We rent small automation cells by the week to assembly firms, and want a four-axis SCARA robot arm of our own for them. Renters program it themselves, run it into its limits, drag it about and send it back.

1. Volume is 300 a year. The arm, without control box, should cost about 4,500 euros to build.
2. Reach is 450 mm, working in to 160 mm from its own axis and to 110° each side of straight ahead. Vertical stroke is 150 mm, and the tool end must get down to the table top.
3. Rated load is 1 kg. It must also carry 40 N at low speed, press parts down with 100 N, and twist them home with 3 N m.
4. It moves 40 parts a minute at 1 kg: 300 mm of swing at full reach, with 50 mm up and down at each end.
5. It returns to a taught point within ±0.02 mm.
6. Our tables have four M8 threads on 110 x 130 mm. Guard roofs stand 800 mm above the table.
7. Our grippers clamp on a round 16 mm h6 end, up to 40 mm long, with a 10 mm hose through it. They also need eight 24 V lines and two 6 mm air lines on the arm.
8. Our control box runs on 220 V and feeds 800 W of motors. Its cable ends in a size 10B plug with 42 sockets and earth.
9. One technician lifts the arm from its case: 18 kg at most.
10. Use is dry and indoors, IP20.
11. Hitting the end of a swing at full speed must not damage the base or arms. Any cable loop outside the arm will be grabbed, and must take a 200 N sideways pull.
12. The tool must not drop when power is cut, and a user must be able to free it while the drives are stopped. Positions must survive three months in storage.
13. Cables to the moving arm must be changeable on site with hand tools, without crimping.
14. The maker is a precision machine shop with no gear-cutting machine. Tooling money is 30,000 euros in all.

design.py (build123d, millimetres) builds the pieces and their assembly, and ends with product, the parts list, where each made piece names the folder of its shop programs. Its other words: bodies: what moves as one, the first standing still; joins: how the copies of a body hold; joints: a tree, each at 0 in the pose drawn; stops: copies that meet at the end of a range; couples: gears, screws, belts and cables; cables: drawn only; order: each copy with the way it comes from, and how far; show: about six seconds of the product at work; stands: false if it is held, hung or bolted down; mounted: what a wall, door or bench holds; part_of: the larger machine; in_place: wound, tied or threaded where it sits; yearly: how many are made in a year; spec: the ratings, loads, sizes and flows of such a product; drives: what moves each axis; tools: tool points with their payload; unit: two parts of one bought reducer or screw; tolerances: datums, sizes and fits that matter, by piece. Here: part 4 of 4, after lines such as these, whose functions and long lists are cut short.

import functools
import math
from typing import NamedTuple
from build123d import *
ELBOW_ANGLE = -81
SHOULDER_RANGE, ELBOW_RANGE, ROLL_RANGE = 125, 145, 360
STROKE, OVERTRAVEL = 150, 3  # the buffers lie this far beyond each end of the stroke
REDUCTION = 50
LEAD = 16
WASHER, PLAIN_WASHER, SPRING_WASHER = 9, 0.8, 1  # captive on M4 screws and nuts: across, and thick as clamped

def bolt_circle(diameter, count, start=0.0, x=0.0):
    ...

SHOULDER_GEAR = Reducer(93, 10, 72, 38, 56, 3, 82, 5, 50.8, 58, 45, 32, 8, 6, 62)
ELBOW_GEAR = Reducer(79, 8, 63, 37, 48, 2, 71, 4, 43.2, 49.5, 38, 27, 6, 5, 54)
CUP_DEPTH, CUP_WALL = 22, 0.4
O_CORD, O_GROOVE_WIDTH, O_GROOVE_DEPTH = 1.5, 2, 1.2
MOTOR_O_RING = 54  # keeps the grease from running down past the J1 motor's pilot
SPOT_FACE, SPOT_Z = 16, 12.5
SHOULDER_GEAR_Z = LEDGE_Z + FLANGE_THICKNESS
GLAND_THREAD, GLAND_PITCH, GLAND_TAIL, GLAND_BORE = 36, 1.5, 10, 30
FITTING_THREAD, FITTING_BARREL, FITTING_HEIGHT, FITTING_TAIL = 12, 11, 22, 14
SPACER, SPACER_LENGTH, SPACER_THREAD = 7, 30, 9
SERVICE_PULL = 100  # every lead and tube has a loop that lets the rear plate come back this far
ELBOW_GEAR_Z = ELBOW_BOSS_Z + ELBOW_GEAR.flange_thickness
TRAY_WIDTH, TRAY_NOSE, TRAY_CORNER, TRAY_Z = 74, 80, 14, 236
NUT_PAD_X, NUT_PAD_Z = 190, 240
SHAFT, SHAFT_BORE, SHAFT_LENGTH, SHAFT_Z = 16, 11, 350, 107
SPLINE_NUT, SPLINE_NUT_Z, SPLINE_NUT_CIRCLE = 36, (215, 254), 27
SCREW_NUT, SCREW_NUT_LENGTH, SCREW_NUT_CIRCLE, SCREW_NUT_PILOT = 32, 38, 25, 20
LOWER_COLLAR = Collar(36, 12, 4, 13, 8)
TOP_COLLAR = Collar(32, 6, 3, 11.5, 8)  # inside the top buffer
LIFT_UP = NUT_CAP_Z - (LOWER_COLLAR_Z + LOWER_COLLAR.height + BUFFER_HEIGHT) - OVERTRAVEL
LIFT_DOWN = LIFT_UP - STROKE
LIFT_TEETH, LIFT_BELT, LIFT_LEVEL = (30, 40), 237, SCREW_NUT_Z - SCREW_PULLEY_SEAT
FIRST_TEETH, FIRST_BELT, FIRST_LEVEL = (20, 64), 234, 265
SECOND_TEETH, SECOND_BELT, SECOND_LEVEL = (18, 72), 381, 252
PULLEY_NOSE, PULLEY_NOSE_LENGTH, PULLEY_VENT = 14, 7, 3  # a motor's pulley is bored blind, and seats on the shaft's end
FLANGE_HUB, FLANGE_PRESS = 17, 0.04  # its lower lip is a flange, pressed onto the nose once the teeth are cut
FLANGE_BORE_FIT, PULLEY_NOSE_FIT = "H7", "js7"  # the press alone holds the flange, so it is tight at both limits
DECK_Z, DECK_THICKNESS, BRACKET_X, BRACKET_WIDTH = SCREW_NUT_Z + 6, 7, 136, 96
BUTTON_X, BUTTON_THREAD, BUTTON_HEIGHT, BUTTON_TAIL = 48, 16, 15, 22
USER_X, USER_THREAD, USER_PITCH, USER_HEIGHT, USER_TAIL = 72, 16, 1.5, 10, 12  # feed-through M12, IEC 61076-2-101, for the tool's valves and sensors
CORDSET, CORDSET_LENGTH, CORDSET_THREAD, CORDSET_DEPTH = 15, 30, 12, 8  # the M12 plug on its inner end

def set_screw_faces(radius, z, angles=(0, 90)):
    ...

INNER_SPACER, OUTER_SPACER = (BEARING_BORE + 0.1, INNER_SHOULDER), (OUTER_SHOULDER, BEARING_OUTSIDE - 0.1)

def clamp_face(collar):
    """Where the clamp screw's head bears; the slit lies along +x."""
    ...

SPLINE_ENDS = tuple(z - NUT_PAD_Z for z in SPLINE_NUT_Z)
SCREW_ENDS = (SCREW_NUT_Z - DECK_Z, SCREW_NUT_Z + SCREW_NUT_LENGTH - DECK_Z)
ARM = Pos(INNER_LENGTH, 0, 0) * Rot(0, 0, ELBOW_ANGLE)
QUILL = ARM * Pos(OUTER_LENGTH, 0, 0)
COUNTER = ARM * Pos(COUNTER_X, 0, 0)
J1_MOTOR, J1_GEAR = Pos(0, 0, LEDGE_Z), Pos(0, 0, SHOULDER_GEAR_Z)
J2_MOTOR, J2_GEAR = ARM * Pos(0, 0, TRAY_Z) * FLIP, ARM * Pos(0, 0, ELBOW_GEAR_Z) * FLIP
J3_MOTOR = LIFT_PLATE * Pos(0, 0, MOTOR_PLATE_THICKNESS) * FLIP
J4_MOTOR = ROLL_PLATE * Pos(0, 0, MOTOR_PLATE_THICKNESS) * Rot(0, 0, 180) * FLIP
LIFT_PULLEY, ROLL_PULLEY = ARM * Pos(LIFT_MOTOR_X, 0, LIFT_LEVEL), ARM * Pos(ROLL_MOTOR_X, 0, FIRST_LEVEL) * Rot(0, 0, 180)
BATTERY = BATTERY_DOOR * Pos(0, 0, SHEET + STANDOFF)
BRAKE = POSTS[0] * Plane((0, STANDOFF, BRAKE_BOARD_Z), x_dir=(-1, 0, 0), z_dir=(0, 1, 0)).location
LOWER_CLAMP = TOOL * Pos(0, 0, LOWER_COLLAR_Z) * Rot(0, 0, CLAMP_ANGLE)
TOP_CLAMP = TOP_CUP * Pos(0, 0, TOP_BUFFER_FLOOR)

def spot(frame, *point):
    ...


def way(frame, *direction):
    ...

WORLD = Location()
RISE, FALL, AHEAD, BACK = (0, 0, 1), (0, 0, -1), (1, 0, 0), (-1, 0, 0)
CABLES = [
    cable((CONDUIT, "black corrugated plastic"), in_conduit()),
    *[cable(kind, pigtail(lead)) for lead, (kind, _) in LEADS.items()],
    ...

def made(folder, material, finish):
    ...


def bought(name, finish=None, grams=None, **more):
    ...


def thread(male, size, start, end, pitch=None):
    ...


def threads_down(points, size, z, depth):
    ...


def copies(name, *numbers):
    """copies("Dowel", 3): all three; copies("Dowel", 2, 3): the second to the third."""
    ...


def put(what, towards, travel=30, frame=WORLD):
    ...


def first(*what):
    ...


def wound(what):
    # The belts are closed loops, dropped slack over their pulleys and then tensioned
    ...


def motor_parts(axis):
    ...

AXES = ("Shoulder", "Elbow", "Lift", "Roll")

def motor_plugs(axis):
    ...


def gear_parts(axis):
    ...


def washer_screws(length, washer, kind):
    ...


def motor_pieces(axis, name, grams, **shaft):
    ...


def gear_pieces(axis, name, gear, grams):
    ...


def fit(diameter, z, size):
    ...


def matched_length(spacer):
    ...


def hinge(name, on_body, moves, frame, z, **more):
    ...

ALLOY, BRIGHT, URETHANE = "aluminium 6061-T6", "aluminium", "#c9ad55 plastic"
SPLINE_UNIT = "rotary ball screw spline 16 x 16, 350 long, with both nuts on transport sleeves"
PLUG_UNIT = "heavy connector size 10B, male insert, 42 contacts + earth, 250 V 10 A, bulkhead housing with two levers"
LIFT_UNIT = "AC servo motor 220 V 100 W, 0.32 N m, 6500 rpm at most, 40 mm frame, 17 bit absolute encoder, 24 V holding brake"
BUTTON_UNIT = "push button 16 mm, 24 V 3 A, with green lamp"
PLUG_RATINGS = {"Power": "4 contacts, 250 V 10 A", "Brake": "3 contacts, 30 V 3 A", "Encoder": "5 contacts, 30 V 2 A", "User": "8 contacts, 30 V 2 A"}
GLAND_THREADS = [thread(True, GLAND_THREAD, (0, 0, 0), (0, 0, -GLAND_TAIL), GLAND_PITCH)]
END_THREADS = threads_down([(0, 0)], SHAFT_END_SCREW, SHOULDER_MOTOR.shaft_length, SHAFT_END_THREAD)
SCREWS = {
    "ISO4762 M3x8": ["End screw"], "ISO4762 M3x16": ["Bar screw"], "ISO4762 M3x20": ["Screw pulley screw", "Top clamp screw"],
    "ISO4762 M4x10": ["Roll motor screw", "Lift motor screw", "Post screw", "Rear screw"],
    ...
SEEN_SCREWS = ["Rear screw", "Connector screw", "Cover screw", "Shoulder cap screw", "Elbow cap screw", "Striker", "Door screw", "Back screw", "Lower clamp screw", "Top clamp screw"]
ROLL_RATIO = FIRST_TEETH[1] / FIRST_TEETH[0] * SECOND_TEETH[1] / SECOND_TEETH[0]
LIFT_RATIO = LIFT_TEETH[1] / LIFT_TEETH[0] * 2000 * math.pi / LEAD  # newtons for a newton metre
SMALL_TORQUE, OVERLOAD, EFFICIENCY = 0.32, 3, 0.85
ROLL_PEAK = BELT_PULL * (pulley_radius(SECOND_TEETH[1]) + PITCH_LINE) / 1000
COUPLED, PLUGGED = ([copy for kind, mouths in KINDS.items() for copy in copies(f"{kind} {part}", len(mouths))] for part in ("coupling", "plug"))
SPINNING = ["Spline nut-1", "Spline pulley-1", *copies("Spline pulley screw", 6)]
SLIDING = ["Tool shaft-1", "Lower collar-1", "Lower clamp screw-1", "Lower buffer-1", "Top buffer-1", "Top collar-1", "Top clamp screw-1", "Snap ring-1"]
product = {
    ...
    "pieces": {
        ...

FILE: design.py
        "Motor plate": made("motor_plate", "mild steel S235", "zinc steel"),
        "Tension bar": made("tension_bar", ALLOY, BRIGHT),
        "Lift motor pulley": made("lift_motor_pulley", ALLOY, BRIGHT),
        "Lift pulley flange": made("lift_pulley_flange", ALLOY, BRIGHT),
        "Screw pulley": made("screw_pulley", ALLOY, BRIGHT),
        "Roll motor pulley": made("roll_motor_pulley", ALLOY, BRIGHT),
        "Roll pulley flange": made("roll_pulley_flange", ALLOY, BRIGHT),
        "Counter wheel": made("counter_wheel", ALLOY, BRIGHT),
        "Counter pinion": made("counter_pinion", ALLOY, BRIGHT),
        "Spline pulley": made("spline_pulley", ALLOY, BRIGHT),
        "Counter housing": made("counter_housing", ALLOY, BRIGHT),
        "Bearing keeper": made("bearing_keeper", "stainless steel 304", "stainless steel"),
        "Countershaft": made("countershaft", "steel C45", "steel"),
        "Inner spacer": made("inner_spacer", "steel C45", "steel"),
        "Outer spacer": made("outer_spacer", "steel C45", "steel"),
        "End washer": made("end_washer", "stainless steel 304", "stainless steel"),
        "Lower collar": made("lower_collar", ALLOY, BRIGHT),
        "Top collar": made("top_collar", ALLOY, BRIGHT),
        "Lower buffer": made("lower_buffer", "TPU", URETHANE),
        "Top buffer": made("top_buffer", "TPU", URETHANE),
        "Nut buffer": made("nut_buffer", "TPU", URETHANE),
        "Stop cap": made("stop_cap", ALLOY, BRIGHT),
        "Conduit post": made("conduit_post", "structural steel S355", "zinc steel"),
        "Conduit plate": made("conduit_plate", "structural steel S355", "zinc steel"),
        "Battery board": made("battery_board", "FR4", "green plastic"),
        "Brake board": made("brake_board", "FR4", "green plastic"),
        **motor_pieces("Shoulder", "AC servo motor 220 V 400 W, 1.27 N m, 60 mm frame, shaft seal, 17 bit absolute encoder", (850, 350, 100), threads=END_THREADS),
        **motor_pieces("Elbow", "AC servo motor 220 V 200 W, 0.64 N m, 60 mm frame, shaft seal, 17 bit absolute encoder", (580, 220, 100), threads=END_THREADS),
        **motor_pieces("Lift", LIFT_UNIT, (300, 100, 50)),
        "Lift brake": bought(LIFT_UNIT, "blackened steel", 200),
        **motor_pieces("Roll", "AC servo motor 220 V 100 W, 0.32 N m, 40 mm frame, 17 bit absolute encoder", (300, 90, 50)),
        **gear_pieces("Shoulder", "strain wave reducer size 20, 50:1, with crossed roller bearing for 91 N m of tilt and lip seal", SHOULDER_GEAR, (300, 270, 310, 100)),
        **gear_pieces("Elbow", "strain wave reducer size 17, 50:1, with crossed roller bearing for 64 N m of tilt and lip seal", ELBOW_GEAR, (180, 220, 210, 70)),
        "Motor O-ring": bought(f"ORING {MOTOR_O_RING}x{O_CORD}", "black rubber", material="rubber NBR"),
        "Tool shaft": bought(SPLINE_UNIT, "steel", 275),
        "Screw nut": bought(SPLINE_UNIT, "steel", 190, threads=threads_down(bolt_circle(SCREW_NUT_CIRCLE, 6), 3, SCREW_ENDS[0], -7)),
        "Screw nut bearing": bought(SPLINE_UNIT, "steel", 190),
        "Spline nut": bought(SPLINE_UNIT, "steel", 200, threads=threads_down(bolt_circle(SPLINE_NUT_CIRCLE, 6), 4, SPLINE_ENDS[1], 8)),
        "Spline nut bearing": bought(SPLINE_UNIT, "steel", 130),
        "Snap ring": bought("round wire snap ring DIN 7993 A 16", "blackened steel", 0.8, material="spring steel"),
        "Lift belt": bought(f"toothed belt {LIFT_BELT}-3GT-9", "black rubber", 5, material="rubber CR"),
        "First roll belt": bought(f"toothed belt {FIRST_BELT}-3GT-6", "black rubber", 3, material="rubber CR"),
        "Second roll belt": bought(f"toothed belt {SECOND_BELT}-3GT-9", "black rubber", 8, material="rubber CR"),
        "Bearing outer ring": bought("BEARING 698"),
        "Bearing inner ring": bought("BEARING 698"),
        "Motor key": bought("parallel key DIN 6885 A 5 x 5 x 20", "steel", 4),
        "Counter key": bought("parallel key DIN 6885 A 2 x 2 x 16", "steel", 0.5),
        "Motor plug": bought("keyed servo plug with latch, 250 V 10 A", "black plastic", 5, material="PA6"),
        "Motor encoder plug": bought("keyed encoder plug with latch, 7 contacts, 30 V 2 A", "black plastic", 5, material="PA6"),
        **{f"{kind} coupling": bought(f"snap-in panel socket, {rating}, keyed", "black plastic", 4, material="PA6") for kind, rating in PLUG_RATINGS.items()},
        **{f"{kind} plug": bought(f"cable plug with latch, {rating}, keyed", "black plastic", 4, material="PA6") for kind, rating in PLUG_RATINGS.items()},
        "Cordset plug": bought("moulded cable plug M12, 8 contacts, 30 V 2 A", "black plastic", 12, threads=[thread(False, CORDSET_THREAD, (0, 0, 0), (0, 0, -CORDSET_DEPTH), 1)]),
        "Spacer": bought("hexagon spacer M4 x 30, tapped at both ends", "zinc steel", 8, threads=threads_down([(0, 0)], 4, SPACER_LENGTH, SPACER_THREAD) + threads_down([(0, 0)], 4, 0, -SPACER_THREAD)),
        "Connector housing": bought(PLUG_UNIT, "#9aa0b0 paint", 70),
        "Connector seal": bought(PLUG_UNIT, "black rubber", 7),
        "Connector insert": bought(PLUG_UNIT, "#a89878 plastic", 65),
        "Connector lever": bought(PLUG_UNIT, "#c4c4cc plastic", 12),
        "Connector gasket": bought("flange gasket for connector size 10B", "black rubber", 4, material="rubber NBR"),
        "Base gland": bought("conduit gland M36 x 1.5 for 34.5 mm corrugated conduit, with cable strain relief", "black plastic", 25, material="PA6", threads=GLAND_THREADS),
        "Swivel gland": bought("swivel conduit gland M36 x 1.5 for 34.5 mm corrugated conduit, with cable strain relief", "black plastic", 40, material="PA6", threads=GLAND_THREADS),
        "Gland nut": bought("lock nut M36 x 1.5", "black plastic", 4, material="PA6", threads=[thread(False, GLAND_THREAD, (0, 0, 0), (0, 0, 6), GLAND_PITCH)]),
        "Air fitting": bought("push-in bulkhead union for 6 mm tube, M12 x 1", "chrome", 15, threads=[thread(True, FITTING_THREAD, (0, 0, 0), (0, 0, -FITTING_TAIL), 1)]),
        "Fitting nut": bought("bulkhead nut M12 x 1", "chrome", 2, threads=[thread(False, FITTING_THREAD, (0, 0, 0), (0, 0, 4), 1)]),
        "Release button": bought(BUTTON_UNIT, "white plastic", 10, threads=[thread(True, BUTTON_THREAD, (0, 0, 0), (0, 0, -10), 1)]),
        "Button lens": bought(BUTTON_UNIT, "#35d060 plastic", 1),
        "Button nut": bought("panel nut M16 x 1", "chrome", 3, threads=[thread(False, BUTTON_THREAD, (0, 0, 0), (0, 0, 3), 1)]),
        "User socket": bought("panel feed-through M12, socket to plug, 8 contacts, 30 V 2 A, thread M16 x 1.5", "chrome", 18,
                              threads=[thread(True, USER_THREAD, (0, 0, 0), (0, 0, -USER_TAIL), USER_PITCH), thread(True, CORDSET_THREAD, (0, 0, -USER_TAIL), (0, 0, -USER_TAIL - CORDSET_DEPTH), 1)]),
        "User socket nut": bought("panel nut M16 x 1.5", "chrome", 3, threads=[thread(False, USER_THREAD, (0, 0, 0), (0, 0, 3), USER_PITCH)]),
        "Cell holder": bought("cell holder AA with solder pins", "black plastic", 4, material="PP"),
        "Cell": bought("primary lithium cell ER14505, 3.6 V 2.4 Ah", "#6a4fa3 plastic", 18),
        "Earth lug": bought("toothed ring terminal M4", "brass", 1),
        "Earth screw": washer_screws(10, SPRING_WASHER, "conical spring washer"),
        "Earth stud": bought("STUD M4x10"),
        "Earth nut": bought("nut M4 with captive conical spring washer", "zinc steel", 1.2, threads=threads_down([(0, 0)], 4, SPRING_WASHER + 3.2, 3.2)),
        "Housing screw": washer_screws(20, PLAIN_WASHER, "plain washer"),
        "Roll plate screw": washer_screws(12, PLAIN_WASHER, "plain washer"),
        "Lift plate screw": washer_screws(12, PLAIN_WASHER, "plain washer"),
        "Connector nut": bought("ISO4032 M4"),
        "Holder screw": bought("nylon button screw M2.5 x 6", "white plastic", 0.05, material="PA6", threads=[thread(True, 2.5, (0, 0, 0), (0, 0, -6), 0.45)]),
        "Holder nut": bought("ISO4032 M2.5"),
        "Clinch nut": bought("CLINCH M4"),
        "Battery standoff": bought("STANDOFF M3x8"),
        "Brake standoff": bought("STANDOFF M3x6"),
        "Dowel": bought("ISO2338 4x12"),
        "Table bolt": bought("socket cap bolt M8 into the table", "stainless steel", 16, hosted=True, threads=[thread(True, 8, (0, 0, 0), (0, 0, -SPOT_Z))]),
        **{name: bought(size, "stainless steel" if name in SEEN_SCREWS else None) for size, names in SCREWS.items() for name in names},
    },
    "part_of": "work cell",  # whose table takes the four bolts
    "stands": False,
    "mounted": ["Base-1"],
    "bodies": {
        "base": ["Base-1"],
        "shoulder rotor": ["Shoulder rotor-1", "Shoulder wave generator-1", "Motor key-1", "Hub screw-1"],
        "inner arm": ["Inner arm-1", "Shoulder flexspline-1", *copies("Shoulder output screw", 8), "Shoulder cap-1", *copies("Shoulder cap screw", 3), "Striker-1",
                      "Elbow flexspline-1", *copies("Elbow output screw", 6), "Elbow cap-1", *copies("Elbow cap screw", 3)],
        "outer arm": ["Outer arm-1", "Elbow output bearing-1", "Elbow circular spline-1", "Elbow O-ring-1", *copies("Elbow reducer screw", 8),
                      *copies("Elbow stop", 2), *copies("Elbow stop core", 2), *copies("Stop screw", 2), "Elbow stator-1", "Elbow encoder-1", *copies("Elbow motor screw", 4),
                      "Spline nut bearing-1", *copies("Spline bearing screw", 6), "Nut cap-1", *copies("Nut cap screw", 3),
                      "Counter housing-1", *copies("Housing screw", 4), "Bearing keeper-1", *copies("Keeper screw", 2), *copies("Bearing outer ring", 2), "Outer spacer-1",
                      "First roll belt-1", "Second roll belt-1", "Lift belt-1", *copies("Motor plate", 2), *copies("Roll plate screw", 4), *copies("Lift plate screw", 4),
                      *copies("Tension bar", 2), *copies("Bar screw", 4), *copies("Jack screw", 4), "Roll stator-1", "Roll encoder-1", *copies("Roll motor screw", 2),
                      "Nut bracket-1", *copies("Dowel", 2, 3), *copies("Bracket screw", 4), "Screw nut bearing-1", *copies("Screw bearing screw", 6), "Nut buffer-1", "Stop cap-1",
                      "Lift stator-1", "Lift brake-1", "Lift encoder-1", *copies("Lift motor screw", 2), *copies("Motor plug", 2, 4), *copies("Motor encoder plug", 2, 4), "Earth lug-2", "Earth screw-2",
                      *copies("Conduit post", 2), *copies("Post screw", 4), *copies("Brake standoff", 4), "Brake board-1", *copies("Brake board screw", 4),
                      "Conduit plate-1", *copies("Clinch nut", 4), *copies("Conduit plate screw", 4), *copies("Back screw", 2), "Earth stud-1", "Earth lug-3", "Earth nut-1",
                      "Swivel gland-1", "Gland nut-1", *copies("Air fitting", 3, 4), *copies("Fitting nut", 3, 4),
                      "Release button-1", "Button lens-1", "Button nut-1", "User socket-1", "User socket nut-1", "Cordset plug-1", "Cover-1", *copies("Cover screw", 4)],
        "elbow rotor": ["Elbow rotor-1", "Elbow wave generator-1", "Motor key-2", "Hub screw-2"],
        "spline nut": SPINNING,
        "tool shaft": SLIDING,
        "screw nut": ["Screw nut-1", "Screw pulley-1", *copies("Screw pulley screw", 6)],
        "lift rotor": ["Lift rotor-1", "Lift motor pulley-1", "Lift pulley flange-1", *copies("Lift set screw", 2)],
        "countershaft": ["Countershaft-1", *copies("Bearing inner ring", 2), "Inner spacer-1", "Counter key-1", "Counter pinion-1", "Counter wheel-1", "End washer-1", "End screw-1"],
        "roll rotor": ["Roll rotor-1", "Roll motor pulley-1", "Roll pulley flange-1", *copies("Roll set screw", 2)],
    },
    "joins": [
        *[[standoff, "Battery door-1", "press"] for standoff in copies("Battery standoff", 4)],
        *[[standoff, "Conduit post-1", "press"] for standoff in copies("Brake standoff", 4)],
        *[[clinched, "Conduit plate-1", "press"] for clinched in ("Earth stud-1", *copies("Clinch nut", 4))],
        ["Cell holder-1", "Battery board-1", "solder"], ["Cell-1", "Cell holder-1", "snap"],
        ["Dowel-1", "Base-1", "press"], ["Dowel-2", "Outer arm-1", "press"], ["Dowel-3", "Outer arm-1", "press"],
        *[[core, "Base-1", "press"] for core in copies("Shoulder stop core", 2)],
        *[[inner, "Countershaft-1", "press"] for inner in copies("Bearing inner ring", 2)],
        ["Lower collar-1", "Tool shaft-1", "clamp"], ["Top collar-1", "Tool shaft-1", "clamp"],
        ["Lower buffer-1", "Tool shaft-1", "press"], ["Top buffer-1", "Tool shaft-1", "press"], ["Nut buffer-1", "Screw nut bearing-1", "press"], ["Stop cap-1", "Nut buffer-1", "press"],
        ["Lift pulley flange-1", "Lift motor pulley-1", "press"], ["Roll pulley flange-1", "Roll motor pulley-1", "press"],
        *[[housing, "Socket plate-1", "snap"] for housing in COUPLED], *[[plug, housing, "snap"] for plug, housing in zip(PLUGGED, COUPLED)],
        *[[plug, f"{axis} {part}-1", "snap"] for axis in AXES for plug, part in zip(motor_plugs(axis), ("stator", "encoder"))],
    ],
    "tolerances": {
        **{f"{axis} motor pulley": fit(PULLEY_NOSE + FLANGE_PRESS, -PULLEY_NOSE_LENGTH / 2, PULLEY_NOSE_FIT) for axis in ("Lift", "Roll")},
        **{f"{axis} pulley flange": fit(PULLEY_NOSE, -PULLEY_NOSE_LENGTH / 2, FLANGE_BORE_FIT) for axis in ("Lift", "Roll")},
        "Inner spacer": matched_length(INNER_SPACER),
        "Outer spacer": matched_length(OUTER_SPACER),
    },
    "joints": [
        hinge("shoulder", "base", "inner arm", WORLD, SHOULDER_GEAR_Z + CUP_DEPTH + 5, range=[-SHOULDER_RANGE, SHOULDER_RANGE]),
        hinge("elbow", "inner arm", "outer arm", ARM, ELBOW_GEAR_Z - CUP_DEPTH - 5, range=[-ELBOW_RANGE - ELBOW_ANGLE, ELBOW_RANGE - ELBOW_ANGLE]),
        hinge("roll", "outer arm", "spline nut", QUILL, NUT_PAD_Z, range=[-ROLL_RANGE, ROLL_RANGE]),
        {"name": "lift", "type": "slide", "on": "spline nut", "moves": "tool shaft", "at": list(spot(QUILL, 0, 0, NUT_PAD_Z)), "axis": [0, 0, 1], "range": [LIFT_DOWN, LIFT_UP]},
        hinge("shoulder rotor", "base", "shoulder rotor", J1_MOTOR, 0),
        hinge("elbow rotor", "outer arm", "elbow rotor", J2_MOTOR, 0),
        hinge("screw nut", "outer arm", "screw nut", QUILL, DECK_Z),
        hinge("lift rotor", "outer arm", "lift rotor", J3_MOTOR, 0),
        hinge("countershaft", "outer arm", "countershaft", COUNTER, TRAY_Z),
        hinge("roll rotor", "outer arm", "roll rotor", J4_MOTOR, 0),
    ],
    "stops": [{"joint": "lift", "at": LIFT_UP + OVERTRAVEL, "between": ["Lower buffer-1", "Nut cap-1"]}, {"joint": "lift", "at": LIFT_DOWN - OVERTRAVEL, "between": ["Top buffer-1", "Stop cap-1"]}],
    "couples": [
        {"follows": "shoulder rotor", "drive": "shoulder", "ratio": -REDUCTION, "between": ["Shoulder wave generator-1", "Shoulder flexspline-1"], "unit": True},
        {"follows": "elbow rotor", "drive": "elbow", "ratio": REDUCTION, "between": ["Elbow wave generator-1", "Elbow flexspline-1"], "unit": True},
        {"follows": "screw nut", "drive": "lift", "ratio": -360 / LEAD, "between": ["Screw nut-1", "Tool shaft-1"], "unit": True},
        {"follows": "lift rotor", "drive": "screw nut", "between": ["Lift motor pulley-1", "Screw pulley-1"], "belt": "Lift belt-1"},
        {"follows": "countershaft", "drive": "roll", "between": ["Counter pinion-1", "Spline pulley-1"], "belt": "Second roll belt-1"},
        {"follows": "roll rotor", "drive": "countershaft", "between": ["Roll motor pulley-1", "Counter wheel-1"], "belt": "First roll belt-1"},
    ],
    # With both arms swinging together the controller holds the tool to 5 m/s, which keeps the reducers' bearings within their tilting moments
    "drives": [
        {"joint": "shoulder", "by": ["Shoulder stator-1", "Shoulder rotor-1"], "rated": 25, "peak": 56, "speed": 600},  # the reducer's ratings
        {"joint": "elbow", "by": ["Elbow stator-1", "Elbow rotor-1"], "rated": 16, "peak": 34, "speed": 720},
        {"joint": "lift", "by": ["Lift stator-1", "Lift rotor-1"], "rated": round(SMALL_TORQUE * LIFT_RATIO * EFFICIENCY), "peak": round(OVERLOAD * SMALL_TORQUE * LIFT_RATIO * EFFICIENCY),
         "speed": 1160, "brake": True, "with": "roll"},
        {"joint": "roll", "by": ["Roll stator-1", "Roll rotor-1"], "rated": round(SMALL_TORQUE * ROLL_RATIO * EFFICIENCY, 1), "peak": round(ROLL_PEAK, 1), "speed": 1818},
    ],
    "tools": [{"on": "Tool shaft-1", "at": list(spot(QUILL, 0, 0, SHAFT_Z)), "payload_kg": 1}],
    # Supply, all from the control box through the 42 contacts of the rear connector (10 A each):
    #   each lead runs from the insert to its keyed coupling in the socket plate, and from its plug there to a plug at its load;
    #   motor rails, 220 V three-phase from the box's four drives: J1 2.8 A (8.4 peak), J2 1.6 A (4.8), J3 and J4 1.1 A (3.3), each by its orange cable of 0.5 to 0.75 mm2;
    #   5 V 0.5 A and one data pair for each absolute encoder, by its grey cable; 3.6 V 0.2 mA from the battery board, by a red lead into each encoder's plug at the socket plate;
    #   24 V 1 A and the box's brake output, by the black cable to the brake board, which feeds the lift brake (0.3 A) and the release button with its lamp (10 mA);
    #   eight user lines, 24 V 1 A each, from the box's inputs and outputs by the second black cable and its M12 plug to the socket on top of the arm;
    #   earth, by a green wire to a screw of its own in the base, and from a second screw there by two more to a screw on a bare patch of the outer arm and a stud in the conduit plate; the inner arm holds nothing live.
    # The mains fuse and the two-channel stop circuit are in the box; a stop cuts the motor rails, shorts the windings and opens the brake's relay contact.
    # Two blue tubes take air to the top of the arm.
    "cables": CABLES,
    "order": [
        first("Base-1"),
        put("Dowel-1", RISE),
        {"group": "shoulder drive", "steps": [
            first(*motor_parts("Shoulder")), put("Motor key-1", AHEAD, 10), put("Motor O-ring-1", RISE, 40), put("Motor flange-1", RISE, 40), put(copies("Shoulder motor screw", 4), FALL, 120),
            put("Shoulder wave generator-1", RISE), put("Hub screw-1", RISE), put("Shoulder O-ring-1", RISE),
            put(gear_parts("Shoulder"), RISE), put(copies("Shoulder reducer screw", 8), RISE, 50)]},
        put("@shoulder drive", RISE, 140), put(copies("Flange screw", 8), RISE, 70), put(motor_plugs("Shoulder"), BACK, 110),
        put("Bottom plate-1", FALL), put(copies("Bottom screw", 6), FALL),
        put(copies("Shoulder stop core", 2), RISE, 60), put(copies("Shoulder stop", 2), RISE),
        put(copies("Table bolt", 4), RISE), put("Base gland-1", RISE),
        put("Inner arm-1", RISE, 40), put(copies("Shoulder output screw", 8), RISE), put("Shoulder cap-1", RISE), put(copies("Shoulder cap screw", 3), RISE), put("Striker-1", RISE),
        {"group": "outer arm", "steps": [
            first("Outer arm-1"), put(copies("Dowel", 2, 3), RISE), put(copies("Elbow stop core", 2), FALL, 40), put(copies("Stop screw", 2), RISE, 45), put(copies("Elbow stop", 2), FALL),
            put("Elbow O-ring-1", FALL), put(gear_parts("Elbow"), FALL), put(copies("Elbow reducer screw", 8), FALL, 50),
            {"group": "elbow motor", "steps": [
                first(*motor_parts("Elbow")), put("Motor key-2", AHEAD, 10, J2_MOTOR), put("Elbow wave generator-1", FALL), put("Hub screw-2", FALL)]},
            put("@elbow motor", RISE, 80), put(copies("Elbow motor screw", 4), RISE, 110),
            put(["Spline nut bearing-1", "Spline nut-1"], RISE, 70), put(copies("Spline bearing screw", 6), RISE, 50),
            put("Spline pulley-1", RISE, 40), put(copies("Spline pulley screw", 6), RISE, 40),
            {"group": "countershaft", "steps": [
                first("Countershaft-1"), put(["Bearing inner ring-1", "Bearing outer ring-1"], RISE, 50), put(["Inner spacer-1", "Outer spacer-1"], RISE, 50),
                put(["Bearing inner ring-2", "Bearing outer ring-2"], RISE, 40), put("Counter key-1", AHEAD, 10, COUNTER), put("Counter housing-1", FALL),
                put("Bearing keeper-1", RISE, 35), put(copies("Keeper screw", 2), RISE, 35), put("Counter pinion-1", RISE)]},
            put("@countershaft", RISE, 60), wound("Second roll belt-1"), put(copies("Housing screw", 4), RISE, 60),
            put("Counter wheel-1", RISE), put("End washer-1", RISE), put("End screw-1", RISE),
            {"group": "roll motor", "steps": [
                first(*motor_parts("Roll")), put("Motor plate-1", FALL), put(copies("Roll motor screw", 2), RISE, 95),
                {"group": "roll pulley", "steps": [first("Roll motor pulley-1"), put("Roll pulley flange-1", FALL, 15)]}, put("@roll pulley", FALL),
                *[put(f"Roll set screw-{k + 1}", RISE, 20, ROLL_PULLEY * face.location) for k, face in enumerate(set_screw_faces(1, 0))]]},
            # The belt hangs between the lips of the motor's pulley, and drops over the wheel while the plate is slid toward it
            put("@roll motor", RISE, 80), wound("First roll belt-1"), put("Tension bar-1", RISE), put(copies("Bar screw", 2), RISE),
            put(copies("Jack screw", 2), AHEAD, 20, ARM), put(copies("Roll plate screw", 4), RISE),
            put("Earth lug-2", RISE), put("Earth screw-2", RISE),
            # The lift belt is looped over its pulley while the bracket's underside lies open
            {"group": "nut bracket", "steps": [
                first("Nut bracket-1"), put(["Screw nut bearing-1", "Screw nut-1"], RISE), put(copies("Screw bearing screw", 6), RISE, 45), put("Nut buffer-1", RISE), put("Stop cap-1", RISE),
                put("Screw pulley-1", FALL), put(copies("Screw pulley screw", 6), FALL), wound("Lift belt-1")]},
            put("@nut bracket", RISE), put(copies("Bracket screw", 4), RISE, 40), put("Nut cap-1", FALL), put(copies("Nut cap screw", 3), FALL),
            # The shaft goes in from below, top end first, and pushes the sleeves out of both nuts; the screw nut, its belt still slack, winds itself on
            put("Tool shaft-1", FALL, 260),
            put("Top buffer-1", RISE), put("Top collar-1", RISE),
            # The collar is pushed down past the groove, and drawn up over the ring once that is in
            {"put": ["Snap ring-1"], "in_place": "opened"}, put("Top clamp screw-1", RISE, 30, TOP_CLAMP * clamp_face(TOP_COLLAR).location),
            put("Lower buffer-1", FALL, 70), put("Lower collar-1", FALL, 60), put("Lower clamp screw-1", RISE, 30, LOWER_CLAMP * clamp_face(LOWER_COLLAR).location),
            {"group": "lift motor", "steps": [
                first(*motor_parts("Lift")), put("Motor plate-2", FALL), put(copies("Lift motor screw", 2), RISE, 130),
                {"group": "lift pulley", "steps": [first("Lift motor pulley-1"), put("Lift pulley flange-1", FALL, 15)]}, put("@lift pulley", FALL),
                *[put(f"Lift set screw-{k + 1}", RISE, 20, LIFT_PULLEY * face.location) for k, face in enumerate(set_screw_faces(1, 0))]]},
            # The pulley's flange dips through the slack belt while the plate is held 5 mm toward the nut
            put("@lift motor", RISE, 90), put("Tension bar-2", RISE, 50), put(copies("Bar screw", 3, 4), RISE),
            put(copies("Jack screw", 3, 4), AHEAD, 20, ARM), put(copies("Lift plate screw", 4), RISE)]},
        put("@outer arm", RISE, 50), put(copies("Elbow output screw", 6), FALL), put("Elbow cap-1", FALL), put(copies("Elbow cap screw", 3), FALL),
        put([*motor_plugs("Elbow"), *motor_plugs("Roll")], RISE, 40), put(motor_plugs("Lift"), BACK, 20, ARM),
        {"group": "far post", "steps": [first("Conduit post-1"), put(copies("Brake standoff", 4), FALL, 12, BRAKE)]},
        put("@far post", RISE, 60), put("Conduit post-2", RISE, 60), put(copies("Post screw", 4), RISE),
        put("Brake board-1", RISE, 20, BRAKE), put(copies("Brake board screw", 4), RISE, 20, BRAKE),
        {"group": "conduit plate", "steps": [
            first("Conduit plate-1"), put(copies("Clinch nut", 2), (0, 1, 0), 10, ARM), put(copies("Clinch nut", 3, 4), (0, -1, 0), 10, ARM),
            put("Earth stud-1", RISE, 15), put("Earth lug-3", FALL), put("Earth nut-1", FALL),
            put(["Swivel gland-1", *copies("Air fitting", 3, 4), "User socket-1"], RISE), put(["Release button-1", "Button lens-1"], RISE),
            put(["Gland nut-1", *copies("Fitting nut", 3, 4), "Button nut-1", "User socket nut-1"], FALL)]},
        put("@conduit plate", RISE), put(copies("Conduit plate screw", 2), (0, -1, 0), 20, ARM), put(copies("Conduit plate screw", 3, 4), (0, 1, 0), 20, ARM),
        put(copies("Back screw", 2), BACK, 20, ARM),
        # The loom comes made up in its conduit; its plugs and lugs pass the glands one after another
        put("Cordset plug-1", FALL, 15), put(["Earth lug-1", "Earth lug-4"], BACK, 90), put("Earth lug-5", BACK, 90), put(["Earth screw-1", "Earth screw-3"], BACK, 90),
        {"group": "rear plate", "steps": [
            first("Rear plate-1"), put("Connector gasket-1", BACK), put(copies("Air fitting", 2), BACK), put(copies("Fitting nut", 2), AHEAD),
            put(["Connector housing-1", "Connector seal-1", "Connector insert-1", *copies("Connector lever", 2)], BACK), put(copies("Connector screw", 4), BACK, 50),
            put([*copies("Connector nut", 2), *copies("Spacer", 2)], AHEAD),
            {"group": "socket plate", "steps": [first("Socket plate-1"), put(COUPLED, BACK, 20)]},
            put("@socket plate", AHEAD), put(copies("Socket plate screw", 2), AHEAD),
            # The plate is held behind the base while the leads are plugged in; their loops fold as it goes home
            put(PLUGGED, AHEAD)]},
        put("@rear plate", BACK, SERVICE_PULL), put(copies("Rear screw", 4), BACK),
        {"group": "battery door", "steps": [
            first("Battery door-1"), put(copies("Battery standoff", 4), FALL, 15, BATTERY),
            {"group": "battery board", "steps": [
                first("Battery board-1"), put("Cell holder-1", RISE, 30, BATTERY), put(copies("Holder screw", 2), RISE, 30, BATTERY), put(copies("Holder nut", 2), FALL, 30, BATTERY)]},
            put("@battery board", RISE, 30, BATTERY), put(copies("Battery board screw", 4), RISE, 30, BATTERY), put("Cell-1", RISE, 30, BATTERY)]},
        put("@battery door", FALL, 40, BATTERY), put(copies("Door screw", 4), FALL, 20, BATTERY),
        # For this the elbow is set straight, so that the conduit stands in the cover's slot
        put("Cover-1", RISE, 230), put(copies("Cover screw", 2), (0, -1, 0), 20, ARM), put(copies("Cover screw", 3, 4), (0, 1, 0), 20, ARM),
    ],
    "show": [
        {"move": {"lift": -95}, "seconds": 0.6},
        {"move": {"lift": 30}, "seconds": 0.6},
        {"move": {"shoulder": -65, "elbow": 160, "roll": 180}, "seconds": 1.6},
        {"move": {"lift": -95}, "seconds": 0.6},
        {"move": {"roll": 270}, "seconds": 0.5},
        {"move": {"lift": 30}, "seconds": 0.6},
        {"move": {"shoulder": 0, "elbow": 0, "roll": 0, "lift": 0}, "seconds": 1.6},
    ],
    "spec": {"grams": 15000, "volts": 220, "watts": 800, "ip": 20, "loads": [
        {"on": "Tool shaft-1", "newtons": 100, "way": RISE, "at": list(spot(QUILL, 0, 0, SHAFT_Z))},  # pressing a part home
        {"on": "Tool shaft-1", "newtons": 40, "way": FALL, "at": list(spot(QUILL, 0, 0, SHAFT_Z))},  # the largest payload
        {"on": "Swivel gland-1", "newtons": 200, "way": list(way(ARM, 0, 1, 0))},  # a hand that pulls the arm round by its conduit
    ]},
}
